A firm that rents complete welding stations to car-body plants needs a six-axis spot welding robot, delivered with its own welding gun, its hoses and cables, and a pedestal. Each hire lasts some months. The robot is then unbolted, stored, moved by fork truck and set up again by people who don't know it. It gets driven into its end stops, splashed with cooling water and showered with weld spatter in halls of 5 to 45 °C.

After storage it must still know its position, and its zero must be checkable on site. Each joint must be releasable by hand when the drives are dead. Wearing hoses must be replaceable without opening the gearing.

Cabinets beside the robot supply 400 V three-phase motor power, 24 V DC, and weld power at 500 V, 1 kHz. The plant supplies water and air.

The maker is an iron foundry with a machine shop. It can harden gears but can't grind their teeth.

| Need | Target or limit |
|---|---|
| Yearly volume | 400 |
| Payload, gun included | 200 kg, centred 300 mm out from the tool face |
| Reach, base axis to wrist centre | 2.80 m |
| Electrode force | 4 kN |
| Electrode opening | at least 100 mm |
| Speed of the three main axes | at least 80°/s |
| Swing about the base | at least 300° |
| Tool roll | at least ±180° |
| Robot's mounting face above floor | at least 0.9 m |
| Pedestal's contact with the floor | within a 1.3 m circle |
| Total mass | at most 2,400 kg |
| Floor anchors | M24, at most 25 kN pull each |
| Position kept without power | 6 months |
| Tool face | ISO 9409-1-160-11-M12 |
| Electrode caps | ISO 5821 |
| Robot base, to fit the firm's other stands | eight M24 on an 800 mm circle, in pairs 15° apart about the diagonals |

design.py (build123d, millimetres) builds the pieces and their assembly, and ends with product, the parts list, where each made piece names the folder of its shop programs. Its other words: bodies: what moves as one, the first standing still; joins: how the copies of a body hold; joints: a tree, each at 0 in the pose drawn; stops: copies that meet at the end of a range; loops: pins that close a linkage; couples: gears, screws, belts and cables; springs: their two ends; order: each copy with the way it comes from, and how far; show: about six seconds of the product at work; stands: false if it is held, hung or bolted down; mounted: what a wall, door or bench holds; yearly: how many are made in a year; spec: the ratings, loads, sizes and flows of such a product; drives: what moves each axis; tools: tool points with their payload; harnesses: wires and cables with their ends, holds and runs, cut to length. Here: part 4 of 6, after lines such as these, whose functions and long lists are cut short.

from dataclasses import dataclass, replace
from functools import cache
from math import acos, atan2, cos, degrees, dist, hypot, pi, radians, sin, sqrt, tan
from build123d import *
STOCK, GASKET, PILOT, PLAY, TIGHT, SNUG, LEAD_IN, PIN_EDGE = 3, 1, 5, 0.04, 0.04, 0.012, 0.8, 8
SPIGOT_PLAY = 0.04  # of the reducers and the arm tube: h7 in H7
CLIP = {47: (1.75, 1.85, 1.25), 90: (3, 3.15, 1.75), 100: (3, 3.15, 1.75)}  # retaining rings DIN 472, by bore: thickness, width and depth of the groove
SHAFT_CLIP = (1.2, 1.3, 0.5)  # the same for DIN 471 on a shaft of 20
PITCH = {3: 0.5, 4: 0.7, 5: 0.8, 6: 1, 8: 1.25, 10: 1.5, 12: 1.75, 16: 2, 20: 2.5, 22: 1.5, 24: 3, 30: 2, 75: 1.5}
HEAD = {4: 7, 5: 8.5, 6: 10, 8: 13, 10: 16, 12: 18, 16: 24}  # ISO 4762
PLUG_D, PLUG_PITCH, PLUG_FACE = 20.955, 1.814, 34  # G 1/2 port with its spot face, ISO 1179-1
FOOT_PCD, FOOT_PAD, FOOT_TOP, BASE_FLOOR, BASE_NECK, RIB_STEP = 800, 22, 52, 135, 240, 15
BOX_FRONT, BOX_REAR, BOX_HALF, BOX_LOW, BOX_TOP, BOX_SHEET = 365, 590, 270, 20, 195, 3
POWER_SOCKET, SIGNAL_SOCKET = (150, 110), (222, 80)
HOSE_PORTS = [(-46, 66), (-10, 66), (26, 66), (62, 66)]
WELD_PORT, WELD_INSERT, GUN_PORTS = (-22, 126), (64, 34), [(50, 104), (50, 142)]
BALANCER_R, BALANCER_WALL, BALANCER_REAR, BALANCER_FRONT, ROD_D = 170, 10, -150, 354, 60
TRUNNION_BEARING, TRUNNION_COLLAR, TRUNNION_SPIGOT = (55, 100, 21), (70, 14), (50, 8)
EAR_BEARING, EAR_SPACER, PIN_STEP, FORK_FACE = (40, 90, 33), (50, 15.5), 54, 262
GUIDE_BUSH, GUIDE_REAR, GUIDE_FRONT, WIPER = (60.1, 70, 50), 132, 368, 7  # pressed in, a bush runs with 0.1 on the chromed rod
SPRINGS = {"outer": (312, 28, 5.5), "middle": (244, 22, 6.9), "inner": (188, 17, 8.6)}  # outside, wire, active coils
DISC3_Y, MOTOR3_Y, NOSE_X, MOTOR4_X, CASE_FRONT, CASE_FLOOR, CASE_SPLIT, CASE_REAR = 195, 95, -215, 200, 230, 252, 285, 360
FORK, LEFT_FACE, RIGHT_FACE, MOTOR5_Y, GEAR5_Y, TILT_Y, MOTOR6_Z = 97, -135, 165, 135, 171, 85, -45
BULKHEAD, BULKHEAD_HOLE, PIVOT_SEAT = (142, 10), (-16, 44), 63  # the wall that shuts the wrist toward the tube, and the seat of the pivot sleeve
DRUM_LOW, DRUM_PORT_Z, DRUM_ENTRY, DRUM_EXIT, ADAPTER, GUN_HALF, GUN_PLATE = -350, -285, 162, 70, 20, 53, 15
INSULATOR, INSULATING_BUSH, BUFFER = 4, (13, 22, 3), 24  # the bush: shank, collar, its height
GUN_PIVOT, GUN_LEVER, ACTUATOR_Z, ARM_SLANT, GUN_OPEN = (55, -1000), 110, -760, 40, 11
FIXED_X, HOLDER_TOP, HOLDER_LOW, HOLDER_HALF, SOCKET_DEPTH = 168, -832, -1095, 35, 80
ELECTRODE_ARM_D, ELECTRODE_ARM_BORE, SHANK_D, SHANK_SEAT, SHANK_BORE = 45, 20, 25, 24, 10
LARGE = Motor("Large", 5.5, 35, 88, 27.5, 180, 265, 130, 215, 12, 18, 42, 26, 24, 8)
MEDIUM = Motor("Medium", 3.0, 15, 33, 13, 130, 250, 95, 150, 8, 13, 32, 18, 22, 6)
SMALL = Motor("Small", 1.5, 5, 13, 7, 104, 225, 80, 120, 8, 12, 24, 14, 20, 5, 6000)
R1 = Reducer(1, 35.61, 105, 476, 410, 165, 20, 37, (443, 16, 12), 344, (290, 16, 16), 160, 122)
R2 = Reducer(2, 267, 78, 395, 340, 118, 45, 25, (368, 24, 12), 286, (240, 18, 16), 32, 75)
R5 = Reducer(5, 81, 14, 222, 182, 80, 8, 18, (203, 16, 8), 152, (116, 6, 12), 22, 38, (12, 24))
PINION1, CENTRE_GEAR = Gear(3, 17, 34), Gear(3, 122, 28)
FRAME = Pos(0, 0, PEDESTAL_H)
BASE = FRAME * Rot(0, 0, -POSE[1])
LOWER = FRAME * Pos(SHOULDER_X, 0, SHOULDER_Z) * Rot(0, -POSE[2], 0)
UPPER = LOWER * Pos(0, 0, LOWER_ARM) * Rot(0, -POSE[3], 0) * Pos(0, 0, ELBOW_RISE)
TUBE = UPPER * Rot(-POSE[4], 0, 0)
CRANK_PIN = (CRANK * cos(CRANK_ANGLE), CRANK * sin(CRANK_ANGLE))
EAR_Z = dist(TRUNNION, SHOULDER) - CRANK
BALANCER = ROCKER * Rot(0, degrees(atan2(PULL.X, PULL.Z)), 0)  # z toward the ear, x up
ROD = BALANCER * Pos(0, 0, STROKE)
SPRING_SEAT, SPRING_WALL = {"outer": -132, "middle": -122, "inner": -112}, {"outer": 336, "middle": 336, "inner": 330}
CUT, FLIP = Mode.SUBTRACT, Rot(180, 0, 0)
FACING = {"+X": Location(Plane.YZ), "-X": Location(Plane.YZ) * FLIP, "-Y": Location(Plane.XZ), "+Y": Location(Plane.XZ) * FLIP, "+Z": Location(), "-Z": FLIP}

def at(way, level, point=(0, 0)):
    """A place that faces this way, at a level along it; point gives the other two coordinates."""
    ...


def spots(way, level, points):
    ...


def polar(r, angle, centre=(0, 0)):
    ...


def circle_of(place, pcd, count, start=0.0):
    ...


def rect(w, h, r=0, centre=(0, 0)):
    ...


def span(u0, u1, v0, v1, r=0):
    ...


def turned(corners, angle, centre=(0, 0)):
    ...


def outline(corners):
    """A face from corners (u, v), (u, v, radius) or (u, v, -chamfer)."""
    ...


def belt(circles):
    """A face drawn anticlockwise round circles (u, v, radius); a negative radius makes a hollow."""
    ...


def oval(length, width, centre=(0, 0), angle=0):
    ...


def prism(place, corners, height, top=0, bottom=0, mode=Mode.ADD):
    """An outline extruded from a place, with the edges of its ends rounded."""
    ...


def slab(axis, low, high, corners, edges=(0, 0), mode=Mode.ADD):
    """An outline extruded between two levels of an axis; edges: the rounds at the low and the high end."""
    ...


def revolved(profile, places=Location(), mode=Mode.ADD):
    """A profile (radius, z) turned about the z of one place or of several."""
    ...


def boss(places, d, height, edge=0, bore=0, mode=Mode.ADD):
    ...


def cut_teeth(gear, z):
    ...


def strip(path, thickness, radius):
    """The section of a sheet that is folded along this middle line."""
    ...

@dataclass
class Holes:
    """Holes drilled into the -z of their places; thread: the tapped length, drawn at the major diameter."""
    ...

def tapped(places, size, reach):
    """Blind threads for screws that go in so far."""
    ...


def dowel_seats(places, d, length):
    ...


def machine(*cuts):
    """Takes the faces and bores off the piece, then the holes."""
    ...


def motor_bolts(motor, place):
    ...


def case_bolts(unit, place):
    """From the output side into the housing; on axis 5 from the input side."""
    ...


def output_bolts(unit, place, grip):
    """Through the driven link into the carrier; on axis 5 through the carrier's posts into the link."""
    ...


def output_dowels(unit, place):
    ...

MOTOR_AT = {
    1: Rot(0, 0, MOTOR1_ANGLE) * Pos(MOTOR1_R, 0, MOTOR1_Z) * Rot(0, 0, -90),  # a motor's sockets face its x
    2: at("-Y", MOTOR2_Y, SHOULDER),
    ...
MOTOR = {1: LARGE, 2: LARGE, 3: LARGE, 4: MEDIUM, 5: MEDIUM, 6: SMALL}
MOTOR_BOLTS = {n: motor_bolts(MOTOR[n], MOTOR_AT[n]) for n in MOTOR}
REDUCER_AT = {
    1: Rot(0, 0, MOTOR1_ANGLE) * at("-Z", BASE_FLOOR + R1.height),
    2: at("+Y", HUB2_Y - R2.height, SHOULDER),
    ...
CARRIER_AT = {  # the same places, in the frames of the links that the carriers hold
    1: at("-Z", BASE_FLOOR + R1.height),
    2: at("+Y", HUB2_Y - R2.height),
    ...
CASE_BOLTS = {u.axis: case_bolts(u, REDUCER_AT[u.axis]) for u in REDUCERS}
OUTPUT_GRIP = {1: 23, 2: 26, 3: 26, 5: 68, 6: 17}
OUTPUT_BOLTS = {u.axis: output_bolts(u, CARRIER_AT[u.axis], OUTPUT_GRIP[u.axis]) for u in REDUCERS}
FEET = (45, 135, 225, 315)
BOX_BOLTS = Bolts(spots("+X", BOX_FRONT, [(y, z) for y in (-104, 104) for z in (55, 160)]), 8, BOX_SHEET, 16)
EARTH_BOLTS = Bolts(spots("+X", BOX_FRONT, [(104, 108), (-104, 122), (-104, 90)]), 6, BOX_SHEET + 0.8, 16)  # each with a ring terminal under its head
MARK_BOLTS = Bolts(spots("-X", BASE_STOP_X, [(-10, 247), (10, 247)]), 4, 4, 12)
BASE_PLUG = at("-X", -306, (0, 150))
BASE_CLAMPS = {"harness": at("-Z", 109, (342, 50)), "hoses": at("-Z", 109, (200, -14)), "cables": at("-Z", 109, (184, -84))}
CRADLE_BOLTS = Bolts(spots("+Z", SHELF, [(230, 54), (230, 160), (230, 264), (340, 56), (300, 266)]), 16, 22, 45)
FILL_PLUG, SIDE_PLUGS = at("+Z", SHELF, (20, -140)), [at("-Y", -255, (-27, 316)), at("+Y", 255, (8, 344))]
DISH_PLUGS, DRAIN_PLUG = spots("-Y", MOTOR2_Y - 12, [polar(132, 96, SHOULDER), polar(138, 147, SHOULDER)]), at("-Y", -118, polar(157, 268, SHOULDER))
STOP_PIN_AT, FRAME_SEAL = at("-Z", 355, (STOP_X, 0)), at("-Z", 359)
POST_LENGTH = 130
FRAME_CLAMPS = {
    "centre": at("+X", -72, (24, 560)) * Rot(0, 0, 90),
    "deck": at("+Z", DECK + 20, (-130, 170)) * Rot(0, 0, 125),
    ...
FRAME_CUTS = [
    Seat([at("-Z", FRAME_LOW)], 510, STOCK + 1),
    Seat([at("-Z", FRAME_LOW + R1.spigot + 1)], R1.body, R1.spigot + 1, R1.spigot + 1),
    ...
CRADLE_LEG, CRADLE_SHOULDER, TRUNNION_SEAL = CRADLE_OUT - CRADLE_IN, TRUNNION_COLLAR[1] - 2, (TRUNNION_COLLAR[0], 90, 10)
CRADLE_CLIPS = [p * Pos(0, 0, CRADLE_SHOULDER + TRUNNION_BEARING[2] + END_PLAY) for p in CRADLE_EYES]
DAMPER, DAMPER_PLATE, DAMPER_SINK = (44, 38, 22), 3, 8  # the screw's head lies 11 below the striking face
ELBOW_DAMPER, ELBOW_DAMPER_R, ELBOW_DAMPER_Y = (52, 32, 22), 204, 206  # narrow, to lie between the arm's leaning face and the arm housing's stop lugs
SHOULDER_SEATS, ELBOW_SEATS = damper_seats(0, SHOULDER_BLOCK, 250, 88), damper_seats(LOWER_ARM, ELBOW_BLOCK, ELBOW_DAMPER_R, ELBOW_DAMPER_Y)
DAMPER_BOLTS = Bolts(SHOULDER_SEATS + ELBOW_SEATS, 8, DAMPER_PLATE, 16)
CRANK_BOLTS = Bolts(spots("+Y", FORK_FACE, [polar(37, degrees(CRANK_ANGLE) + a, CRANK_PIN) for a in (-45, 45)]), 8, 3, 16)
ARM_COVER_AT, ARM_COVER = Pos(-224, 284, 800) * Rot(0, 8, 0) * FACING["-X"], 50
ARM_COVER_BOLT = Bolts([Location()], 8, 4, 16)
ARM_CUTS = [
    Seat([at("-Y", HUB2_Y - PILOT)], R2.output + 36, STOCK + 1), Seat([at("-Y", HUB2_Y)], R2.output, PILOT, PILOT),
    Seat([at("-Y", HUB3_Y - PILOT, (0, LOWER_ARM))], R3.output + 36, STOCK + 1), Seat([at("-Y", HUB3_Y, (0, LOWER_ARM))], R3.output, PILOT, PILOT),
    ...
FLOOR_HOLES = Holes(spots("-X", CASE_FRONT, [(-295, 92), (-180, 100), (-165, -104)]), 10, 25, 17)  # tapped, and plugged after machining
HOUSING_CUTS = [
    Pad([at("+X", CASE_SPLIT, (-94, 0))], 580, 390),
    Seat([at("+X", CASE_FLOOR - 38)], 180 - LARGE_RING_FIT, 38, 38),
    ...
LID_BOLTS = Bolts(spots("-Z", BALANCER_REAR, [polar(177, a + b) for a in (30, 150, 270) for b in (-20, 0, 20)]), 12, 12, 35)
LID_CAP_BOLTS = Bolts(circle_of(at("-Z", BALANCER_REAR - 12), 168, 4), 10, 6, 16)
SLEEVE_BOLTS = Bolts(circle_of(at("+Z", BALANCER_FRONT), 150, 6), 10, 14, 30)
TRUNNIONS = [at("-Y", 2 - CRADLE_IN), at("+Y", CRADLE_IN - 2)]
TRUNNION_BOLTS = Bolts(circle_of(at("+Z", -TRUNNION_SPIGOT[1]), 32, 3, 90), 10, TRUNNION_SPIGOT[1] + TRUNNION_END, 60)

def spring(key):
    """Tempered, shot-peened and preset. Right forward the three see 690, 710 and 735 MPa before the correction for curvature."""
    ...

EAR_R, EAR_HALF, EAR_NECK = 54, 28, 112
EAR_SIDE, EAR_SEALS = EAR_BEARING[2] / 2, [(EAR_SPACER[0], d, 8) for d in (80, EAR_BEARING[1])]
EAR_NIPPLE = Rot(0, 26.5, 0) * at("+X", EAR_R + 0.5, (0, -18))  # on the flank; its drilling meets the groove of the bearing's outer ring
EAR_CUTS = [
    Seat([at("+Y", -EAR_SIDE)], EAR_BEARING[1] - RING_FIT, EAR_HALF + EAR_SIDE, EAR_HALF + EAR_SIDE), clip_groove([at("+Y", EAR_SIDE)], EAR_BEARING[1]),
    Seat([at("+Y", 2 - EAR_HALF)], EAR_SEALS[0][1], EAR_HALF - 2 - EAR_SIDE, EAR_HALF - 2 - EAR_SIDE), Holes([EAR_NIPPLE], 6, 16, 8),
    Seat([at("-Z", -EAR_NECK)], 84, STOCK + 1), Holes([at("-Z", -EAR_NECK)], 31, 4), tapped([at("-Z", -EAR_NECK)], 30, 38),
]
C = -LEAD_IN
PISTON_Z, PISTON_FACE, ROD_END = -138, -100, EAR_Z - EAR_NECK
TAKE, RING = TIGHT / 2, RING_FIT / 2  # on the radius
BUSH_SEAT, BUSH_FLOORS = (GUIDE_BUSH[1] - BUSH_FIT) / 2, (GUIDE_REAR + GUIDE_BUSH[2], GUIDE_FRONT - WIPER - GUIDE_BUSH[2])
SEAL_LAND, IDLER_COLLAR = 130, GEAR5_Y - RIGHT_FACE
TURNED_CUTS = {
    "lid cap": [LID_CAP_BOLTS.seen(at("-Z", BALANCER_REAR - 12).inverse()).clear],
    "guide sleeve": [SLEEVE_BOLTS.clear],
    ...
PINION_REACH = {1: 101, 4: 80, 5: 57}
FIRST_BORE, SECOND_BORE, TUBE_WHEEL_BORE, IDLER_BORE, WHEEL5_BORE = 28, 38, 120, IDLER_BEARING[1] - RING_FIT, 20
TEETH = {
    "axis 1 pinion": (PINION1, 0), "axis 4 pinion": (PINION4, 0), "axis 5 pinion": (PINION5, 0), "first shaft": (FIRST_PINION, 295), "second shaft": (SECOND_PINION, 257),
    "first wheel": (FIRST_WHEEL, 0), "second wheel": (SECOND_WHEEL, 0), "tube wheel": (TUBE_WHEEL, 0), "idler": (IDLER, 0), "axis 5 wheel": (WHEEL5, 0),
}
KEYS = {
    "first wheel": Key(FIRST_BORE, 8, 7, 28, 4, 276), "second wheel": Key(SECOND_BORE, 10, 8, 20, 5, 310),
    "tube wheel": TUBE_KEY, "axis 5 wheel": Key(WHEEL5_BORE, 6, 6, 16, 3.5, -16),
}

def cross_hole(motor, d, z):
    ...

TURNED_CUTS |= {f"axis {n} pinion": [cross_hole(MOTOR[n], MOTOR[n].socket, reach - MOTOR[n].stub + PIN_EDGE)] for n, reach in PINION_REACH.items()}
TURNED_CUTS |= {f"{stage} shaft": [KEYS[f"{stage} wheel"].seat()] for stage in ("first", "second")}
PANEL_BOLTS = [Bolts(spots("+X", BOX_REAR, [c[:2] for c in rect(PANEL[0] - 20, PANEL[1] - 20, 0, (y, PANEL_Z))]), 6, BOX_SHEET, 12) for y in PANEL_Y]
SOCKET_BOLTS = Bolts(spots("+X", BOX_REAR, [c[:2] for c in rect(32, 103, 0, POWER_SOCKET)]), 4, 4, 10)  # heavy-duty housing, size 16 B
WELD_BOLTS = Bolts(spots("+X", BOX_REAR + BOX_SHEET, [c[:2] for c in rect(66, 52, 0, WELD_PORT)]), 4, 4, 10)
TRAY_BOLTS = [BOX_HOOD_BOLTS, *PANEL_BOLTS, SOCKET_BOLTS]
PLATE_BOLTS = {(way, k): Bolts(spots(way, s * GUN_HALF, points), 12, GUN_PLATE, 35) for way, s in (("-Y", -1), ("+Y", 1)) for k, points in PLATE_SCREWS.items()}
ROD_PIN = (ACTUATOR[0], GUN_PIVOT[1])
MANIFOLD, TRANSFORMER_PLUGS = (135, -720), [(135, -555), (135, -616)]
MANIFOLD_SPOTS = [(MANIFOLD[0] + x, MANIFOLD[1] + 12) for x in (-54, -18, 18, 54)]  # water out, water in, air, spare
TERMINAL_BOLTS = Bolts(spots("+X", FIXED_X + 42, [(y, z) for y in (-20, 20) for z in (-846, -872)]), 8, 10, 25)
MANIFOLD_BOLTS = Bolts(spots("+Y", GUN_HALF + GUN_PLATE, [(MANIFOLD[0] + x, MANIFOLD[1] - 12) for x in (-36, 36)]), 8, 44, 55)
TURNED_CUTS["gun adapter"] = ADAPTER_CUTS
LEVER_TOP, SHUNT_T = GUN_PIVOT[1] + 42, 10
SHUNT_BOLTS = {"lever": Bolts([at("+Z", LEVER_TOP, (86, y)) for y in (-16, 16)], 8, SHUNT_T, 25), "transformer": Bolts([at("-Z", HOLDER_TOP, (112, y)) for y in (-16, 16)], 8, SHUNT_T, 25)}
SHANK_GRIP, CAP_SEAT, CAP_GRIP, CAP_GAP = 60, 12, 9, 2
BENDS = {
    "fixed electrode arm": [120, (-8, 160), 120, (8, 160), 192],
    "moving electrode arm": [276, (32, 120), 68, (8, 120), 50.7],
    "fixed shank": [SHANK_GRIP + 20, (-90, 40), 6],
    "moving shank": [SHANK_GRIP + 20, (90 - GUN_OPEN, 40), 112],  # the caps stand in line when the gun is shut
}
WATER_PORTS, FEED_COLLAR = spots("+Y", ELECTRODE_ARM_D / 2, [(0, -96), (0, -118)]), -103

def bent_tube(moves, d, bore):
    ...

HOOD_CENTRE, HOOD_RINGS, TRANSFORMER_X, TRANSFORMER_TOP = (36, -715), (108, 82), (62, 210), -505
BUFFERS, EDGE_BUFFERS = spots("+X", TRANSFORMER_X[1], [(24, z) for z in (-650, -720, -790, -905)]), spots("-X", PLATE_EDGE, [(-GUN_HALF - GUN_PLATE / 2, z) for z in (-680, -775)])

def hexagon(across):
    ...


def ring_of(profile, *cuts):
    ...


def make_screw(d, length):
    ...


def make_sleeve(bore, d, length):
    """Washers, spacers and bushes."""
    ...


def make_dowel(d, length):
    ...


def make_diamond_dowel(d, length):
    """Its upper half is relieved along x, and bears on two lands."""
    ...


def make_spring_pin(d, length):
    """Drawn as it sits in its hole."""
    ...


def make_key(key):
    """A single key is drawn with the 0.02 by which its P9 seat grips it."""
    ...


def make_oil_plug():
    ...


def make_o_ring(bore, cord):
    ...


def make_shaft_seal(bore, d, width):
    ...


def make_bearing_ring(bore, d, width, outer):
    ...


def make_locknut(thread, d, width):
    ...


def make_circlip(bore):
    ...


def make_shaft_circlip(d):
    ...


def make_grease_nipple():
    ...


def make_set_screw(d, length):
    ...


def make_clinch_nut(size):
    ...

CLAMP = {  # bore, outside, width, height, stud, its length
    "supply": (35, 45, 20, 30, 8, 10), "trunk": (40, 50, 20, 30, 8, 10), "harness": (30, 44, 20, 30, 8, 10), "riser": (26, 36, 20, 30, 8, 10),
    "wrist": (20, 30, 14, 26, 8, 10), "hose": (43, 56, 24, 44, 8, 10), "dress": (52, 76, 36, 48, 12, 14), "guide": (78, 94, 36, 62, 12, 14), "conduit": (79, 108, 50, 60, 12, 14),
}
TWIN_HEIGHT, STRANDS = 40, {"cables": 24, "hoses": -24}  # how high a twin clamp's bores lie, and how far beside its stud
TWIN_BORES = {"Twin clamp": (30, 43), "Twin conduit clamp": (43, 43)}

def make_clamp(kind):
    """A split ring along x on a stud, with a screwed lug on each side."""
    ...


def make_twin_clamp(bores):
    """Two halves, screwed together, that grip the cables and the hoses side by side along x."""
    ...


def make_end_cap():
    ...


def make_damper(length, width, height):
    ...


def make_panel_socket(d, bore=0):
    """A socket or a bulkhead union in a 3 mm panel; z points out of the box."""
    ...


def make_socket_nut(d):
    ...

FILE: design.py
def make_power_socket():
    with BuildPart() as socket:
        slab("Z", -16, 0, rect(34, 84, 3))
        slab("Z", 0, SOCKET_BOLTS.grip, rect(43, 113, 4))
        slab("Z", 0, 28, rect(43, 93, 4))
        for y in (-28, 28):
            boss(at("+X", -28, (y, 18)), 8, 56)
        slab("Z", 10, 28, rect(35, 85, 3), mode=CUT)
        machine(SOCKET_BOLTS.seen(at("+X", BOX_REAR, POWER_SOCKET).inverse()).clear)
    return socket.part


def make_weld_socket():
    with BuildPart() as socket:
        slab("Z", -16, 0, rect(*WELD_INSERT, 3))
        slab("Z", 0, WELD_BOLTS.grip, rect(80, 62, 4))
        slab("Z", 0, 28, rect(73, 43, 4))
        slab("Z", 10, 28, rect(65, 35, 3), mode=CUT)
        machine(WELD_BOLTS.seen(at("+X", BOX_REAR + BOX_SHEET, WELD_PORT).inverse()).clear)
    return socket.part


def make_battery():
    with BuildPart() as pack:
        slab("Z", 0, 58, rect(36, 40, 8), (0, 2))
    return pack.part


def motor_sockets(motor):
    """Where the power and the feedback plug go in; they come out along x."""
    z = -MOTOR6_Z if motor is SMALL else motor.length - 30
    return [(motor.square / 2 + 5, s * motor.square / (10 if motor is LARGE else 9), z) for s in (1, -1)]


def motor_levels(motor):
    """Along the shaft: stator, rear bearing, brake, resolver, end of the shaft."""
    return [round(motor.length * f) for f in (0.14, 0.58, 0.62, 0.68, 0.80, 0.83, 0.90)]


def make_motor_housing(motor):
    s, length, half = motor.square, motor.length, motor.square / 2
    notch = round((motor.pcd - HEAD[motor.screw] - 6) / sqrt(2))
    first, last, bearing, brake, *_ = motor_levels(motor)
    corner = lambda out: [c for a in range(0, 360, 90) for c in turned([(out, notch - out, 5), (notch - out, out, 5)], a)]
    with BuildPart() as housing:
        slab("Z", 0, motor.flange, rect(s, s, 12))
        slab("Z", motor.flange, length - 56, corner(half - 3))
        slab("Z", length - 56, length - 5, corner(half))
        slab("Z", length - 5, length, corner(half - 1), (0, 1.5))
        revolved([(0, -8), (motor.pilot / 2 - PLAY / 2, -8, C), *[(motor.pilot / 2 - a, z) for a, z in ((PLAY / 2, -6), (2.4, -6), (2.4, -2), (PLAY / 2, -2), (PLAY / 2, 0))], (0, 0)])
        # cooling grooves, lid screws and the pad of the sockets
        grooves = [outline(turned(rect(6, s / 60, 0, (half - 3, side * s * f)), a)) for a in range(0, 360, 90) for side in (-1, 1) for f in (0.13, 0.17, 0.21)]
        if motor is LARGE:
            extrude([Pos(0, 0, motor.flange + 8) * g for g in grooves], length - motor.flange - 76, dir=(0, 0, 1), mode=CUT)
        boss(spots("+Z", length, [polar(half, a + b) for a in FEET for b in (-18, 18)] if motor is LARGE else [polar(half - 9, a) for a in FEET]), 8, 3, 1)
        _, y, z = motor_sockets(motor)[0]
        slab("X", half - 5, half + 5, oval(4.2 * y, 2.2 * y, (0, z)), (0, 1.5))
        if motor is LARGE:
            boss(spots("+X", half + 5, [(0, z - 14), (0, z + 14)]), 7, 1.5, 0.5)
        if motor is MEDIUM:
            lid = rect(s / 3, 42, 4, (0, z))
            slab("Y", -half - 2, half + 2, lid, (0.8, 0.8))
        if motor is SMALL:
            boss(at("+X", half - 16, (0, z)), PIVOT_SEAT + 1, 21)  # the face for the seal round both plugs
            slab("X", half - 5, half + 3, span(-14, 14, z, length - 30, 3))
        room, seat = 0.42 * s, motor.shaft * 0.95
        revolved([(0, -8), (motor.shaft / 2 + 0.5, -8), (motor.shaft / 2 + 0.5, 6), (seat, 6), (seat, 22), (room, 22), (room, bearing), (seat, bearing), (seat, brake), (room, brake), (room, length - 8), (0, length - 8)], mode=CUT)
        machine(motor_bolts(motor, Location()).clear)
    return housing.part


def make_motor_part(motor, part):
    first, last, bearing, brake, brake_end, resolver, end = motor_levels(motor)
    shaft, room, rotor = motor.shaft / 2, 0.42 * motor.square, 0.25 * motor.square
    return ring_of({
        "stator": [(rotor + 1, first), (rotor + 5, first), (rotor + 5, 24, 3), (room - 4, 24, 3), (room - 4, first), (room, first), (room, last), (room - 4, last), (room - 4, bearing - 2, 3), (rotor + 5, bearing - 2, 3), (rotor + 5, last), (rotor + 1, last)],
        "rotor": [(motor.socket / 2, -motor.stub), (shaft, -motor.stub, C), (shaft, 22.05), (shaft + 3, 22.05), (shaft + 3, first), (rotor, first), (rotor, last), (shaft + 3, last), (shaft + 3, bearing - 0.05), (shaft, bearing - 0.05), (shaft, end), (0, end), (0, 30 - motor.stub), (motor.socket / 2, 30 - motor.stub)],
        "front bearing": span(shaft + 0.03, motor.shaft * 0.95, 6, 22),
        "rear bearing": span(shaft + 0.03, motor.shaft * 0.95, bearing, brake),
        "brake": span(shaft + 0.5, room - 3, brake, brake_end),
        "resolver": [(shaft + 6, brake_end), (shaft + 14, brake_end), (shaft + 14, end), (shaft + 0.5, end), (shaft + 0.5, resolver), (shaft + 6, resolver)],
    }[part], *([cross_hole(motor, motor.shaft, PIN_EDGE - motor.stub)] if part == "rotor" else []))


def reducer_levels(unit):
    """Spur gears, input plate, its bearing, two discs, output bearing, seal and the end of the case."""
    return [round(unit.height * f, 1) for f in (0.02, 0.13, 0.15, 0.19, 0.32, 0.465, 0.61, 0.74, 0.8, 0.9, 0.92)]


def reducer_posts(unit, by=0):
    return [oval(0.27 * unit.body + by, 0.115 * unit.body + by, polar(0.31 * unit.body, a), a + 90) for a in (60, 180, 300)]


def make_reducer_case(unit):
    *_, low, _, high, _, _, _, end = reducer_levels(unit)
    body, race, rim = unit.body / 2 - SPIGOT_PLAY / 2, 0.46 * unit.body, unit.spigot + unit.rim
    groove = rim + 6 if unit is R5 else unit.spigot - 10
    o_ring = [(body, groove), (body - 2.4, groove), (body - 2.4, groove + 4), (body, groove + 4)]
    flange = [(body, unit.spigot), (unit.flange / 2, unit.spigot), (unit.flange / 2, rim, -1), (body, rim)]
    bolts = case_bolts(unit, Location())
    with BuildPart() as case:
        revolved([(race, 0), (body, 0, -1), *(flange + o_ring if unit is R5 else o_ring + flange), (body, end, -1), (race, end), (race, high), (0.44 * unit.body, high), (0.44 * unit.body, low), (race, low)])
        machine(bolts.clear, *([bolts.sunk(unit.rim)] if bolts.grip < unit.rim else []))
    return case.part


def make_reducer_carrier(unit):
    _, _, plate, race, low, _, high, shoulder, *_ = reducer_levels(unit)
    out, journal, hole = unit.output / 2 - SPIGOT_PLAY / 2, 0.4 * unit.body, unit.input / 2 + 0.05
    bolts = output_bolts(unit, Location(), OUTPUT_GRIP[unit.axis])
    centre = [(68, unit.height), (68, shoulder), (hole, shoulder)] if unit is R1 else [(0, unit.height), (0, shoulder), (hole, shoulder)]
    with BuildPart() as carrier:
        revolved([(hole, plate), (out, plate), (out, race), (journal, race), (journal, low), (hole, low)])
        revolved([(hole, high), (journal, high), (journal, shoulder), (out, shoulder), (out, unit.height, C), *centre])
        for post in reducer_posts(unit):
            slab("Z", low, high, post)
        boss(circle_of(Location(), 2 * unit.crank, 3), 0.07 * unit.body, high + 2, mode=CUT)
        machine(bolts.clear if unit is R5 else bolts.tapped)
        if unit.dowel:
            machine(dowel_seats(output_dowels(unit, Location()), *unit.dowel))
    return carrier.part


def make_reducer_disc(unit):
    *_, low, middle, _, _, _, _, _ = reducer_levels(unit)
    with BuildPart() as disc:
        boss(Location(), 0.88 * unit.body - 1, middle - low - 1, bore=unit.input + 6)
        for window in reducer_posts(unit, 4):
            slab("Z", 0, middle, window, mode=CUT)
        boss(circle_of(Location(), 2 * unit.crank, 3), 0.07 * unit.body, middle, mode=CUT)
        boss(circle_of(Location(), 0.9 * unit.body, 39), 0.05 * unit.body, middle, mode=CUT)
    return disc.part


def make_reducer_part(unit, part):
    spur, spur_end, _, race, low, _, high, shoulder, seal, seal_end, _ = reducer_levels(unit)
    shaft, wheel, r = 0.035 * unit.body, unit.crank - unit.input / 2 - 0.3, unit.input / 2
    if part == "seal":
        return make_shaft_seal(unit.output, 0.92 * unit.body, seal_end - seal)
    if part == "bearing":
        return ring_of(span(0.4 * unit.body + 0.03, 0.46 * unit.body, 0, low - race - 0.03))
    if part == "crankshaft":
        return ring_of([(0, spur), (wheel, spur), (wheel, spur_end), (shaft, spur_end), (shaft, high + 2), (0, high + 2)])
    journal = [(r, low + 0.05), (r + 2, low + 0.05), (r + 2, high - 0.05), (r, high - 0.05), (r, shoulder - 0.05)]
    if unit is R1:
        with BuildPart() as gear:
            revolved([(68, -35), (CENTRE_GEAR.tip, -35), (CENTRE_GEAR.tip, -7), (164, -7), (160, -22), (r, -22), *journal, (68, shoulder - 0.05)])
            cut_teeth(CENTRE_GEAR, -35)
        return gear.part
    if unit is R5:
        return ring_of([(0, -26), (WHEEL5_BORE / 2 + TAKE, -26, C), (WHEEL5_BORE / 2 + TAKE, -6), (r, -6), *journal, (0, shoulder - 0.05)], KEYS["axis 5 wheel"].seat())
    motor = MOTOR[unit.axis]
    end = motor.stub - (MOTOR_AT[unit.axis].position - REDUCER_AT[unit.axis].position).length
    return ring_of([(0, end - 28), (motor.socket / 2, end - 28, C), (motor.socket / 2, end), (r, end), (r, low, C), (0, low)], cross_hole(motor, motor.socket, end - PIN_EDGE))


def make_transformer():
    with BuildPart() as unit:
        slab("Z", HOLDER_TOP + 6, TRANSFORMER_TOP, span(*TRANSFORMER_X, -GUN_HALF, GUN_HALF, 6), (3, 3))
        # the secondary's terminals: a pad for the shunt, and a lug for the fixed holder
        slab("Z", HOLDER_TOP, HOLDER_TOP + 6, span(66, 126, -40, 40, 3))
        slab("X", TRANSFORMER_X[1], TRANSFORMER_X[1] + TERMINAL_BOLTS.grip, span(-36, 36, -886, -806, 4))
        machine(TERMINAL_BOLTS.clear, Holes(spots("+Y", GUN_HALF, MANIFOLD_SPOTS[:2]), 12, 30))
        machine(PLATE_BOLTS["-Y", "transformer"].tapped, PLATE_BOLTS["+Y", "transformer"].tapped, SHUNT_BOLTS["transformer"].tapped, tapped(BUFFERS[:3], 6, 8))
    return unit.part


def make_buffer():
    return ring_of([(0, -8), (3, -8), (3, 0), (10, 0), (10, BUFFER), (3, BUFFER), (3, BUFFER - 10), (0, BUFFER - 10)])


def make_shunt():
    """A pack of copper foils, bent to a C and pressed solid at its ends."""
    leaves, foil = 12, 0.5
    with BuildPart() as shunt:
        for k in range(leaves):
            inset = foil / 2 + k * (SHUNT_T - foil) / (leaves - 1)
            top, low = HOLDER_TOP - inset, LEVER_TOP + inset
            slab("Y", -30, 30, strip([(104, top), (3 + inset, top), (3 + inset, low), (78, low)], foil, 60 - inset))
        slab("Y", -30, 30, span(102, 122, HOLDER_TOP - SHUNT_T, HOLDER_TOP))
        slab("Y", -30, 30, span(76, 96, LEVER_TOP, LEVER_TOP + SHUNT_T))
        machine(*[b.clear for b in SHUNT_BOLTS.values()])
    return shunt.part


def make_actuator():
    """A hollow-shaft servo motor round a roller screw, hung on two trunnions."""
    with BuildPart() as case:
        slab("Z", -120, 150, rect(88, 88, 12), (4, 4))
        revolved([(0, 40), (18, 40), (18, GUN_HALF - 0.1), (12.47, GUN_HALF - 0.1), (12.47, GUN_HALF + GUN_PLATE, C), (0, GUN_HALF + GUN_PLATE)], [at("+Y", 0), at("-Y", 0)])
        revolved([(0, -120), (15.05, -120), (15.05, -90), (24, -90), (24, -15), (0, -15)], mode=CUT)
    return case.part


def make_actuator_rod():
    drop = ROD_PIN[1] - ACTUATOR_Z
    with BuildPart() as rod:
        revolved([(0, drop + 60), (15, drop + 60), (15, -65), (23.9, -65), (23.9, -25), (0, -25)])
        slab("Y", -50, 50, belt([(0, drop, 24), (14, drop + 66, 6), (-14, drop + 66, 6)]))
        slab("Y", -38, 38, rect(60, 104, 0, (0, drop)), mode=CUT)
        boss(at("+Y", -52, (0, drop)), 25, 104, mode=CUT)
    return rod.part


def make_rod_bolt():
    with BuildPart() as bolt:
        revolved([(0, -127), (10, -127, -1.5), (10, -100), (12.48, -100), (12.48, 0), (18, 0), (18, 16, -1.5), (0, 16)])
        slab("Z", 7, 16, hexagon(12), mode=CUT)
    return bolt.part


def make_rod_nut():
    with BuildPart() as nut:
        slab("Z", 0, 18, hexagon(30))
        boss(Location(), 28, 24, -2)
        boss(Location(), 20, 24, mode=CUT)
    return nut.part


MANIFOLD_PORTS = spots("+Y", GUN_HALF + GUN_PLATE + 64, MANIFOLD_SPOTS)
MANIFOLD_BRANCHES = [at("-Z", MANIFOLD[1] - 48, (x, GUN_HALF + GUN_PLATE + 26)) for x, _ in MANIFOLD_SPOTS[:2]]

def make_manifold():
    with BuildPart() as block:
        slab("Y", GUN_HALF + GUN_PLATE, GUN_HALF + GUN_PLATE + 44, rect(146, 56, 4, MANIFOLD))
        for port in MANIFOLD_PORTS:
            boss(port * Pos(0, 0, -20), 22, 20, -2)
            boss(port * FLIP, 12, 48, mode=CUT)
            prism(port * FLIP, rect(14, 1.5), 4)
        # each water port goes on by a spigot into the transformer, and by a branch to the electrodes
        spigots = spots("+Y", GUN_HALF - 14, MANIFOLD_SPOTS[:2])
        boss(spigots, 12, GUN_PLATE + 14)
        boss([p * FLIP for p in MANIFOLD_BRANCHES], 12, 20)
        boss(spigots, 6, 60, mode=CUT)
        boss([p * FLIP for p in MANIFOLD_BRANCHES], 5, 58, mode=CUT)
        machine(MANIFOLD_BOLTS.clear)
    return block.part


def make_electrode_cap():
    return ring_of([(0, -20), (3, -20), (8, -15, 4), (8, 0), (CAP_SEAT / 2, 0), (CAP_SEAT / 2 - 0.5, -10), (0, -10)])  # ISO 5821, taper 1:10


def make_cap_adaptor():
    r = CAP_SEAT / 2
    return ring_of([(4, -CAP_GAP - 8), (r - 0.4, -CAP_GAP - 8), (r, -CAP_GAP), (r, -1), (8, -1), (8, 0), (r + TAKE, 0), (r + TAKE, CAP_GRIP, -0.5), (4, CAP_GRIP)])


def make_feed_plug():
    """Shuts an arm's rear end; its collar, with an O-ring, parts the two ports and holds the feed tube."""
    collar = ELECTRODE_ARM_BORE / 2 - 0.1
    groove = [(r, FEED_COLLAR - z) for r, z in ((collar, 6), (collar - 2.3, 6), (collar - 2.3, 2), (collar, 2))]
    profile = [(3, FEED_COLLAR - 8), (collar, FEED_COLLAR - 8, -0.5), *groove, (collar, FEED_COLLAR), (6, FEED_COLLAR), (6, -22), (11, -22, -1), (11, 0), (0, 0), (0, -92), (2, -92), (2, FEED_COLLAR + 2), (3, FEED_COLLAR + 2)]
    with BuildPart() as plug:
        revolved(profile)
        slab("Z", -8, 0, hexagon(10), mode=CUT)
        machine(Holes(WATER_PORTS[:1], 5, 32))
    return plug.part


def make_feed_tube(kind):
    (first, *arm, last), (start, bend, end) = BENDS[f"{kind} electrode arm"], BENDS[f"{kind} shank"]
    return bent_tube([first + FEED_COLLAR + 2, *arm, last + start - SHANK_GRIP, bend, end + CAP_GAP + 6], 6, 4)


def make_hose_nipple():
    with BuildPart() as nipple:
        revolved([(0, -11), (5, -11, -0.8), (5, 7), (4, 7), (4, 20), (0, 20)])
        slab("Z", 0, 7, hexagon(13))
        boss(Pos(0, 0, -11), 5, 31, mode=CUT)
    return nipple.part


# ---------------------------------------------------------------- pieces

WHITE, IRON, STEEL, GEAR_STEEL, CAST_ALU = "#e6e6e1 paint", "ductile iron", "mild steel S235", "case-hardening steel 16MnCr5", "aluminium A356"
MADE = [
    (IRON, WHITE, "Base, Frame, Cradle, Lower arm, Arm housing, Arm tube, Wrist housing, Tilting body, Balancer housing, Link ear, Guide sleeve"),
    (IRON, "cast iron", "Piston"),
    (CAST_ALU, WHITE, "Gearcase cover, Cable cover, Gear cover"),
    (CAST_ALU, "#22242a paint", "Dress drum, Cable guide"),
    (STEEL, "#dcd9d0 paint", "Pedestal foot, Pedestal shell, Pedestal top"),
    (STEEL, WHITE, "Balancer lid, Box tray, Box hood, Blank panel, Media panel, Compartment cover, Battery lid, Shoulder cap, Elbow cap"),
    (STEEL, "zinc steel", "Protection tube, Clamp post"),
    ("alloy steel 42CrMo4", WHITE, "Stop pin, Elbow stop"),
    ("alloy steel 42CrMo4", "blackened steel", "Tool flange, Trunnion, Pivot sleeve, Idler pin, Crank pin"),
    ("alloy steel 42CrMo4", "chrome", "Piston rod"),
    (GEAR_STEEL, "steel", ", ".join(name.capitalize() for name in TEETH)),
    ("aluminium 6061-T6", WHITE, "Lid cap"),
    ("aluminium 7075-T6", "aluminium", "Gun adapter, Gun plate"),
    ("aluminium 7075-T6", "#22242a paint", "Fixed holder, Gun lever, Gun bracket"),
    ("copper", "copper", "Fixed electrode arm, Moving electrode arm, Fixed shank, Moving shank"),
    ("phenolic laminate", "brown plastic", "Pivot bush, Rod bush"),
    ("rubber NBR", "black rubber", "Compartment gasket, Gearcase gasket, Cable cover gasket, Gear cover gasket, Battery gasket, Button membrane"),
    ("PA6", "black plastic", "Button guard, Outlet guard"),
    ("ABS V0", "#e8a628 plastic", "Gun hood"),
    (CAST_ALU, "#22242a paint", "Spatter shield"),
    ("FR4", "green plastic", "Measurement board, Brake release board"),
    ("alloy steel 42CrMo4", "steel", "Eccentric bush"),
    ("phenolic laminate", "black plastic", "Gun insulator"),
    (STEEL, "zinc steel", "Box end"),
    ("foam", "dark grey foam", "Box gasket"),
    ("acetal (POM)", "black plastic", "Tube liner"),
    ("aluminium 5052-H32", "#22242a paint", "Arm cover"),
    ("aluminium 5052-H32", "aluminium", "Zero mark, Hose bracket"),
    (STEEL, "blackened steel", "Coil peg"),
]
PIECES = {name: {"folder": name.lower().replace(" ", "_"), "material": material, "finish": finish} for material, finish, names in MADE for name in names.split(", ")}
SHAPES = {name: (globals()["make_" + piece["folder"]],) for name, piece in PIECES.items()}
PLACES, JOINS, STEPS = {}, [], [[]]
BODIES = {"base": []}


def point(place):
    return [round(v, 3) for v in place.position]


def heading(place, local=(0, 0, 1)):
    return [round(v, 6) for v in (place * Pos(*local)).position - place.position]


def thread(place, d, length, male=False, pitch=None):
    return {"male": male, "d": d, "pitch": pitch or PITCH.get(d, PLUG_PITCH), "from": point(place), "to": point(place * Pos(0, 0, -length))}


def threads(*cuts):
    return [thread(p, c.d, c.thread) for c in cuts if isinstance(c, Holes) and c.thread for p in c.places]


def bought(name, what, shape, finish=None, grams=None, **more):
    """Lists a bought piece; shape: its function and that function's sizes."""
    PIECES[name] = {"bought": what, **({"finish": finish} if finish else {}), **({"grams": round(grams)} if grams else {}), **more}
    SHAPES[name] = shape
    return name


MALE_THREADS = {  # diameter, pitch, the free end and the other
    "Clamp post": [(12, 1.75, -17, -3)], "Coil peg": [(8, 1.25, -8, -1.5)], "Piston rod": [(30, 2, PISTON_Z - 33, PISTON_Z + 2.5), (30, 2, ROD_END + 38, ROD_END + 3.5)],
}
for piece, cut in MALE_THREADS.items():
    PIECES[piece]["threads"] = [thread(Pos(0, 0, a), d, a - b, True) for d, _, a, b in cut] + threads(*TURNED_CUTS.get(piece.lower(), []))
for piece, cut in (("Frame", FRAME_CUTS), ("Arm housing", HOUSING_CUTS), ("Link ear", EAR_CUTS), ("Dress drum", TURNED_CUTS["dress drum"])):
    PIECES[piece]["threads"] = threads(*cut)


# ---------------------------------------------------------------- copies, in the order of assembly


def place(name, body, *places):
    """Adds copies of a piece to a body, and gives their names."""
    known = PLACES.setdefault(name, [])
    names = [f"{name}-{len(known) + k + 1}" for k in range(len(places))]
    known += places
    BODIES.setdefault(body, []).extend(names)
    return names


def step(names, way=None, travel=0):
    STEPS[-1].append({"put": names, **({"from": heading(way), "travel": travel} if way else {})})


def put(name, body, where, way=None, travel=60, **joins):
    """One copy, which comes from the z of way, or of its own place; joins: press="Frame-1"."""
    (copy,) = place(name, body, where)
    step([copy], (way or where) if STEPS[-1] else None, travel)
    JOINS.extend([copy, other, kind] for kind, other in joins.items())
    return copy


def begin():
    STEPS.append([])


def mount(group, way, travel):
    steps = STEPS.pop()
    STEPS[-1].append({"group": group, "steps": steps})
    step(["@" + group], way, travel)


def screw(bolts, frame, body, painted=False, travel=0, singly=False):
    size = f"M{bolts.size}x{bolts.length}"
    name = bought(f"{'Painted screw' if painted else 'Screw'} {size}", f"ISO4762 {size}", (make_screw, bolts.size, bolts.length), WHITE if painted else "zinc steel")
    names = place(name, body, *bolts.seen(frame).heads)
    for batch in [[copy] for copy in names] if singly else [names]:
        step(batch, frame * bolts.places[0], travel or bolts.length + 2)
    return names


def clinch(bolts, frame, body, sheet):
    """Nuts pressed in from the far side of a sheet."""
    name = bought(f"Clinch nut M{bolts.size}", f"CLINCH M{bolts.size}", (make_clinch_nut, bolts.size))
    names = place(name, body, *[frame * p * at("-Z", -BOX_SHEET) for p in bolts.places])
    step(names, frame * bolts.places[0] * FLIP, 10)
    JOINS.extend([copy, sheet, "press"] for copy in names)


def plugs(places, frame, body):
    name = bought("Oil plug", "magnetic oil plug G1/2 with sealing ring", (make_oil_plug,), "blackened steel", 60, material="steel", threads=[thread(Location(), PLUG_D, 12, True)])
    for p in places:
        put(name, body, frame * p, travel=14)


def bearing(what, sizes, grams, where, outer, inner, way=None, travel=60):
    """Both rings of a bearing; outer and inner: the body and the copy that each is pressed to, or None if it floats."""
    names = []
    for side, (body, seat) in (("outer", outer), ("inner", inner)):
        name = bought(f"Bearing {what.split()[-1]} {side} ring", f"{what}, {' x '.join(map(str, sizes))}", (make_bearing_ring, *sizes, side == "outer"), "steel", grams / 2, material="bearing steel 100Cr6")
        names += place(name, body, where)
        if seat:
            JOINS.append([names[-1], seat, "press"])
    step(names, way or where, travel)


def seal(sizes, body, where, seat, way=None, travel=60):
    size = "x".join(map(str, sizes))
    put(bought(f"Shaft seal {size}", f"radial shaft seal {size} NBR", (make_shaft_seal, *sizes), "black rubber", material="rubber NBR"), body, where, way, travel, press=seat)


def circlip(bore, body, where, seat):
    put(bought(f"Circlip {bore}", f"retaining ring for bores DIN 472 {bore}x{CLIP[bore][0]}", (make_circlip, bore), "blackened steel", material="spring steel"), body, where, snap=seat)


def shaft_circlip(d, body, where, seat):
    put(bought(f"Circlip {d}", f"retaining ring for shafts DIN 471 {d}x{SHAFT_CLIP[0]}", (make_shaft_circlip, d), "blackened steel", material="spring steel"), body, where, snap=seat)


def dowels(d, length, body, places, seat):
    """Pressed in by half their length."""
    for where in places:
        put(bought(f"Dowel {d}x{length}", f"ISO2338 {d}x{length}", (make_dowel, d, length)), body, where * Pos(0, 0, -length / 2), press=seat)


def diamond_dowel(d, length, body, where, fellow, seat):
    """It is relieved toward the round dowel or spigot that is its fellow, so that their distance may scatter."""
    pin = bought(f"Diamond dowel {d}x{length}", f"hardened diamond locating pin {d} p6 x {length}", (make_diamond_dowel, d, length), "steel", material="steel")
    toward = Plane(where.position, fellow.position - where.position, Plane(where).z_dir)
    put(pin, body, Location(toward) * Pos(0, 0, -length / 2), press=seat)


def dowel_pairs(d, length, body, places, seat):
    for relieved, plain in zip(places[::2], places[1::2]):
        dowels(d, length, body, [plain], seat)
        diamond_dowel(d, length, body, relieved, plain, seat)


def washers(name, bolts, frame, body):
    step(place(name, body, *[p * Pos(0, 0, -SHAPES[name][-1]) for p in bolts.seen(frame).heads]), frame * bolts.places[0], 10)


def o_ring(spigot, body, where, way):
    put(bought(f"O-ring {spigot - 5}x3", f"ORING {spigot - 5}x3", (make_o_ring, spigot - 5, 3), "black rubber", material="rubber NBR"), body, where, way, 80)


def clamp(kind, body, where):
    *_, height, stud, length = CLAMP[kind]
    what = f"split {kind} clamp, bore {CLAMP[kind][0]}, on a stud M{stud}"
    name = bought(f"{kind.capitalize()} clamp", what, (make_clamp, kind), "black plastic" if kind == "dress" else "aluminium", material="aluminium", threads=[thread(Location(), stud, length, True)])
    return grip(put(name, body, where, travel=length + 2), where * at("+X", 0, (0, height)))


def guide_ring(body, where):
    """Hoses and cables turn and slide in it, so that the loop behind it takes its share of the twist."""
    bore, *_, stud, length = CLAMP["guide"]
    name = bought("Guide ring", f"split sliding guide ring, bore {bore}, on a stud M{stud}", (make_clamp, "guide"), "black plastic", material="PA6", threads=[thread(Location(), stud, length, True)])
    put(name, body, where, travel=length + 2)
    return {strand: [point(where * Pos(x, 0, CLAMP["guide"][3] + z)) for x in (-40, 40)] for strand, z in zip(STRANDS, (-22, 15))}


def twin_clamp(name, key, body, where):
    *_, stud, length = CLAMP["dress"]
    cables, hoses = bores = TWIN_BORES[name]
    bought(name, f"split twin clamp, bores {cables} and {hoses}, on a stud M{stud}", (make_twin_clamp, bores), "black plastic", material="PA6", threads=[thread(Location(), stud, length, True)])
    copy = put(name, body, where, travel=length + 2)
    HOLDS.update({f"{key} {strand}": grip(copy, where * at("+X", 0, (y, TWIN_HEIGHT))) for strand, y in STRANDS.items()})


def grip(copy, where):
    return {"by": copy, "at": point(where), "along": heading(where)}


def reducer(unit, frame, body, out_frame, out_body, way, travel):
    """The unit with its O-ring, built aside and set into its housing."""
    n, case, carrier = unit.axis, frame * REDUCER_AT[unit.axis], out_frame * CARRIER_AT[unit.axis]
    _, _, _, race, low, middle, high, _, lip, _, _ = reducer_levels(unit)
    part = lambda name, shape, share, finish="steel", material="steel", **more: bought(f"Reducer {n} {name}", reducer_name(unit), shape, finish, 1000 * unit.kg * share, material=material, **more)
    tapping = [] if unit is R5 else threads(output_bolts(unit, Location(), OUTPUT_GRIP[n]).tapped)
    gear = part("input gear", (make_reducer_part, unit, "input"), 0.133 if unit is R1 else 0.008)  # on axes 2, 3 and 6 it comes with the motor
    begin()
    step([
        *place(part("case", (make_reducer_case, unit), 0.3, WHITE), body, case),
        *place(part("main bearing", (make_reducer_part, unit, "bearing"), 0.025), body, case * Pos(0, 0, race + 0.03), case * Pos(0, 0, high)),
        *([] if unit is R1 else place(part("seal", (make_reducer_part, unit, "seal"), 0.002, "black rubber", "rubber NBR"), body, case * Pos(0, 0, lip))),  # axis 1 is sealed in the base
        *place(part("carrier", (make_reducer_carrier, unit), 0.33 if unit is R1 else 0.45, threads=tapping), out_body, carrier),
        *place(part("cycloid disc", (make_reducer_disc, unit), 0.075), out_body, carrier * Pos(0, 0, low + 0.5), carrier * Pos(0, 0, middle + 0.5)),
        *place(part("crankshaft", (make_reducer_part, unit, "crankshaft"), 0.012), out_body, *circle_of(carrier, 2 * unit.crank, 3)),
        *(place(gear, f"input {n}", case) if n in PINION_REACH else []),
    ])
    if unit.dowel:
        d, length = unit.dowel
        pin = bought(f"Spring pin {d}x{length}", f"ISO8752 {d}x{length}", (make_spring_pin, d, length), "blackened steel")
        for where in output_dowels(unit, carrier):
            put(pin, out_body, where * Pos(0, 0, -length / 2), press=f"Reducer {n} carrier-1")
    o_ring(unit.body, body, case * Pos(0, 0, unit.spigot + unit.rim + 8 if unit is R5 else unit.spigot - 8), way * FLIP)
    mount(f"reducer {n}", way, travel)
    screw(CASE_BOLTS[n], frame, body)


def reducer_name(unit):
    return f"{'hollow ' * (unit is R1)}cycloidal reducer {unit.flange} mm, ratio {unit.ratio}, with main bearings{' and a ground, unpainted seal land' * (unit is R1)}"


def motor(n, frame, body, shaft=None, travel=200):
    """The motor with its O-ring and its pinion, which is chilled, slipped in and pinned."""
    m, where = MOTOR[n], frame * MOTOR_AT[n]
    shaft = shaft or where
    what = f"AC servo motor 400 V {m.kw} kW, {m.rated} Nm at {m.amps(m.rated):.0f} A rated, {m.peak} Nm at {m.amps(m.peak):.0f} A peak, {m.top_rpm} rpm in bursts, with 24 V brake, resolver and thermistor"
    part = lambda name, share, finish="steel", material="steel": bought(f"{m.name} motor {name}", what, (make_motor_housing, m) if name == "housing" else (make_motor_part, m, name), finish, 1000 * m.kg * share, material=material)
    begin()
    fixed = [part("housing", 0.2, WHITE, "aluminium"), part("stator", 0.38, "copper"), part("front bearing", 0.015), part("rear bearing", 0.015), part("brake", 0.13, "blackened steel"), part("resolver", 0.02, "brass")]
    names = [c for name in fixed for c in place(name, body, where)] + place(part("rotor", 0.24), f"rotor {n}", shaft)
    step(names)
    MOTOR_COPIES[n] = (names[0], names[1], names[-1])
    o_ring(m.pilot, body, where * Pos(0, 0, -4), where * FLIP)
    if n in PINION_REACH:
        put(f"Axis {n} pinion", f"rotor {n}", shaft * Pos(0, 0, -PINION_REACH[n]), where * FLIP, 40, press=names[-1])
    else:
        put(f"Reducer {n} input gear", f"rotor {n}", shaft * Pos(0, 0, -(MOTOR_AT[n].position - REDUCER_AT[n].position).length) * FLIP, travel=40, press=names[-1])
    size = m.pin, m.shaft - 2
    pin = bought("Dowel {}x{}".format(*size), "ISO2338 {}x{}".format(*size), (make_dowel, *size))
    put(pin, f"rotor {n}", shaft * at("+X", -size[1] / 2, (0, PIN_EDGE - m.stub)), press=names[-1])
    mount(f"motor {n}", where, travel)
    screw(MOTOR_BOLTS[n], frame, body)


def sockets(name, what, d, bore, places, body):
    bought(name, what, (make_panel_socket, d, bore), "brass" if bore else "zinc steel", material="brass", threads=[thread(Location(), d, 16, True, 1.5)])
    step(place(name, body, *places), places[0], 20)
    bought(name + " nut", f"locknut M{d}x1.5", (make_socket_nut, d), "brass", material="brass", threads=[thread(Pos(0, 0, -BOX_SHEET), d, 5, False, 1.5)])
    step(place(name + " nut", body, *places), places[0] * FLIP, 16)


def meshed(gear, axle, wheel, wheel_at):
    """The gear's place on its axle, turned so that its teeth lie in the wheel's gaps."""
    there, back = (degrees(atan2(p.Y, p.X)) for p in ((axle.inverse() * wheel_at).position, (wheel_at.inverse() * axle).position))
    sense = Plane(axle).z_dir.dot(Plane(wheel_at).z_dir)
    return axle * Rot(0, 0, there + (180 + sense * back * wheel.teeth) / gear.teeth)


def key_in(shaft, body, where, key):
    size = f"{key.width}x{key.height}x{key.length - key.width * key.pair}"
    for floor in key.floors:
        put(bought(f"Key {size}", f"parallel key DIN 6885 {'AB'[key.pair]} {size}", (make_key, key), "steel", material="steel C45"), body, where * floor, travel=10, **({} if key.pair else {"press": shaft}))


MOTOR_COPIES, HOLDS = {}, {}
UP, DOWN = Location(), FLIP

# Screws are class 12.9. All threads are set with locking compound, which also seals those that open into oil or water,
# and the carriers' faces with flange sealant; compound, sealant and oil are left out

# Axis 1: on an open stand, the frame with its reducer is lowered onto the base and screwed from below
put("Base", "base", BASE)
put("Protection tube", "base", BASE, travel=160, glue="Base-1")  # retaining compound, oil-tight
seal((R1.body, R1.body + 24, 12), "base", BASE * at("-Z", BASE_NECK - 2), "Base-1", UP)  # its lip faces the sump
plugs([BASE_PLUG], BASE, "base")
put("Zero mark", "base", BASE)
screw(MARK_BOLTS, BASE, "base")
begin()
put("Frame", "frame", FRAME)
seal((SEAL_LAND, 160, 12), "frame", FRAME * FRAME_SEAL, "Frame-1")
reducer(R1, FRAME, "frame", BASE, "base", DOWN, 120)
put("Stop pin", "frame", FRAME * STOP_PIN_AT, travel=80, press="Frame-1")
mount("frame", UP, 300)
screw(OUTPUT_BOLTS[1], BASE, "base")
for key, kind in (("harness", "supply"), ("hoses", "hose"), ("cables", "harness")):
    HOLDS["base " + key] = clamp(kind, "base", BASE * BASE_CLAMPS[key])
motor(1, FRAME, "frame", meshed(PINION1, FRAME * MOTOR_AT[1], CENTRE_GEAR, FRAME * REDUCER_AT[1]))
plugs([FILL_PLUG, *SIDE_PLUGS, *DISH_PLUGS, DRAIN_PLUG], FRAME, "frame")
for key, kind in (("centre", "trunk"), ("deck", "harness"), ("riser", "riser")):
    HOLDS["frame " + key] = clamp(kind, "frame", FRAME * FRAME_CLAMPS[key])
put("Clamp post", "frame", FRAME * FRAME_CLAMPS["dress"], travel=16)
THROUGH_RING = guide_ring("frame", FRAME * FRAME_CLAMPS["dress"] * Pos(0, 0, POST_LENGTH))

# Connector box
REARWARD = BASE * FACING["+X"]
begin()
put("Box tray", "base", BASE)
for bolts in TRAY_BOLTS:
    clinch(bolts, BASE, "base", "Box tray-1")
mount("box tray", REARWARD, 60)
screw(BOX_BOLTS, BASE, "base")
EARTH_SCREWS = screw(EARTH_BOLTS, BASE, "base")
put(bought("Power socket", "modular heavy-duty panel socket, size 16 B, 24 poles for up to 6 mm2 and earth, 25 A 500 V", (make_power_socket,), "grey paint", 260, material="aluminium"), "base", BASE * at("+X", BOX_REAR, POWER_SOCKET))
screw(SOCKET_BOLTS, BASE, "base")
put("Blank panel", "base", BASE, REARWARD)
begin()
clinch(WELD_BOLTS, BASE, "base", put("Media panel", "base", BASE))
put(bought("Weld socket", "heavy-duty primary socket for weld guns, 2 poles and earth for 16 to 35 mm2, 150 A 690 V", (make_weld_socket,), "grey paint", 300, material="aluminium"), "base", BASE * at("+X", BOX_REAR + BOX_SHEET, WELD_PORT))
screw(WELD_BOLTS, BASE, "base")
mount("media panel", REARWARD, 60)
for bolts in PANEL_BOLTS:
    screw(bolts, BASE, "base")
ON_PANEL = lambda points: [BASE * p for p in spots("+X", BOX_REAR + BOX_SHEET, points)]
sockets("Round socket", "M23 panel socket", 25, 0, [BASE * at("+X", BOX_REAR, SIGNAL_SOCKET), *ON_PANEL(GUN_PORTS)], "base")
sockets("Bulkhead union", "bulkhead hose union 1/2 inch", 21, 12, ON_PANEL(HOSE_PORTS), "base")

# Axis 2
RIGHT, LEFT = FACING["+Y"], FACING["-Y"]
reducer(R2, FRAME, "frame", LOWER, "lower arm", RIGHT, 200)
begin()
put("Lower arm", "lower arm", LOWER)
for name, sizes, seats in (("Damper", DAMPER, SHOULDER_SEATS), ("Elbow damper", ELBOW_DAMPER, ELBOW_SEATS)):
    bought(name, "polyurethane stop damper {} x {} x {} on a steel plate".format(*sizes), (make_damper, *sizes), "dark grey plastic", 75, material="TPU")
    for where in seats:
        put(name, "lower arm", LOWER * where, travel=20)
        screw(replace(DAMPER_BOLTS, places=[where]), LOWER, "lower arm", travel=40)
put("Arm cover", "lower arm", LOWER * ARM_COVER_AT)
screw(ARM_COVER_BOLT, LOWER * ARM_COVER_AT, "lower arm")
mount("lower arm", RIGHT, 300)
screw(OUTPUT_BOLTS[2], LOWER, "lower arm")
motor(2, FRAME, "frame")

# Balancer: built under a press, hung in its cradle, and pinned to the lower arm
put("Cradle", "frame", FRAME)
screw(CRADLE_BOLTS, FRAME, "frame", travel=120)
begin()
put("Balancer housing", "balancer", BALANCER)
begin()
put("Guide sleeve", "balancer", BALANCER)
bought("Guide bush", "self-lubricating bronze bush with graphite plugs, 60 D7 x 70 x 50", (make_sleeve, *GUIDE_BUSH), "bronze", 450, material="phosphor bronze")
for way, floor in zip(("-Z", "+Z"), BUSH_FLOORS):
    put("Guide bush", "balancer", BALANCER * at(way, floor), travel=90, press="Guide sleeve-1")
bought("Rod wiper", f"rod wiper {ROD_D} x {GUIDE_BUSH[1]} x {WIPER} NBR, metal-cased", (make_shaft_seal, ROD_D - 0.4, GUIDE_BUSH[1], WIPER), "black rubber", material="rubber NBR")
put("Rod wiper", "balancer", BALANCER * at("+Z", GUIDE_FRONT - WIPER), press="Guide sleeve-1")
mount("guide sleeve", BALANCER, 240)
screw(SLEEVE_BOLTS, BALANCER, "balancer")
for key in SPRINGS:
    name = f"{key.capitalize()} spring"
    PIECES[name] = {"folder": f"{key}_spring", "material": "spring steel", "finish": "blackened steel"}
    SHAPES[name] = (spring, key)
    put(name, "balancer", ROD * Pos(0, 0, SPRING_SEAT[key]), BALANCER * FLIP, 500)
begin()
put("Piston rod", "piston", ROD)
put("Piston", "piston", ROD, ROD * FLIP, 90)
put(bought("Piston nut", "self-locking slotted nut M30x2, 60 x 30", (make_locknut, 30, 60, 30), "blackened steel", 480, material="steel", threads=[thread(Pos(0, 0, 30), 30, 30)]), "piston", ROD * at("-Z", PISTON_Z))
mount("piston", BALANCER * FLIP, 580)
put("Balancer lid", "balancer", BALANCER, BALANCER * FLIP)
screw(LID_BOLTS, BALANCER, "balancer", True)
put("Lid cap", "balancer", BALANCER * at("-Z", BALANCER_REAR - 12))
screw(LID_CAP_BOLTS, BALANCER, "balancer", True)
EAR = ROD * Pos(0, 0, EAR_Z)
put("Link ear", "piston", EAR, travel=80)
seal(EAR_SEALS[0], "piston", EAR * at("+Y", 2 - EAR_HALF), "Link ear-1")
bearing("spherical roller bearing with lubrication groove 22308", EAR_BEARING, 1050, EAR * at("+Y", -EAR_SIDE), ("piston", "Link ear-1"), ("lower arm", "Crank pin-1"))
circlip(EAR_BEARING[1], "piston", EAR * at("+Y", EAR_SIDE), "Link ear-1")
seal(EAR_SEALS[1], "piston", EAR * at("-Y", EAR_HALF), "Link ear-1", RIGHT)

put(bought("Grease nipple", "flush grease nipple DIN 3405 M6", (make_grease_nipple,), "zinc steel", 2, material="steel", threads=[thread(Location(), 6, 5.5, True)]), "piston", EAR * EAR_NIPPLE, travel=8)
bought("Spacer ring", "hardened and ground spacer ring 40 x 50 x 15.5", (make_sleeve, 40.1, *EAR_SPACER), "steel", 85, material="steel")
for way in ("+Y", "-Y"):
    put("Spacer ring", "lower arm", EAR * FACING[way] * Pos(0, 0, EAR_SIDE))
mount("balancer", Rot(0, 80, 0), 700)
for where, groove in zip((BALANCER * p for p in TRUNNIONS), CRADLE_CLIPS):
    pin = put("Trunnion", "balancer", where, travel=110, press="Balancer housing-1")
    screw(TRUNNION_BOLTS, where, "balancer", travel=100)
    seal(TRUNNION_SEAL, "frame", where * Pos(0, 0, 3), "Cradle-1", travel=80)
    bearing("deep groove ball bearing 6211", TRUNNION_BEARING, 610, where * Pos(0, 0, TRUNNION_COLLAR[1]), ("frame", "Cradle-1"), ("balancer", pin))
    circlip(TRUNNION_BEARING[1], "frame", FRAME * groove, "Cradle-1")
    put(bought("End cap", "sealing end cap 100 x 10, rubber-coated steel", (make_end_cap,), WHITE, 70, material="steel"), "frame", where * Pos(0, 0, CRADLE_LEG + 1), press="Cradle-1")
# the pin's step holds spacers and bearing against the faced inner cheek, and two washers hold the pin
put("Crank pin", "lower arm", LOWER * at("+Y", 0, CRANK_PIN), travel=220, press="Lower arm-1")
washers(bought("Keeper washer", "large washer DIN 440, 9 x 28 x 3", (make_sleeve, 9, 28, 3), "zinc steel", material="steel"), CRANK_BOLTS, LOWER, "lower arm")
screw(CRANK_BOLTS, LOWER, "lower arm")

# Axes 3 and 4: the upper arm is built on a bench
BACK, AHEAD = UPPER * FACING["+X"], UPPER * FACING["-X"]
begin()
put("Arm housing", "arm housing", UPPER)
step(place(bought("Sealing screw", "ISO4026 M10x12", (make_set_screw, 10, 12), WHITE), "arm housing", *[UPPER * p for p in FLOOR_HOLES.places]), AHEAD, 14)
bearing("taper roller bearing 32028", (140, 210, 45), 5200, UPPER * at("+X", NOSE_X + 15), ("arm housing", "Arm housing-1"), ("tube", "Arm tube-1"), AHEAD, 80)
seal((180, 210, 12), "arm housing", UPPER * at("+X", NOSE_X + 1), "Arm housing-1", AHEAD)
put("Arm tube", "tube", TUBE, AHEAD, 600)
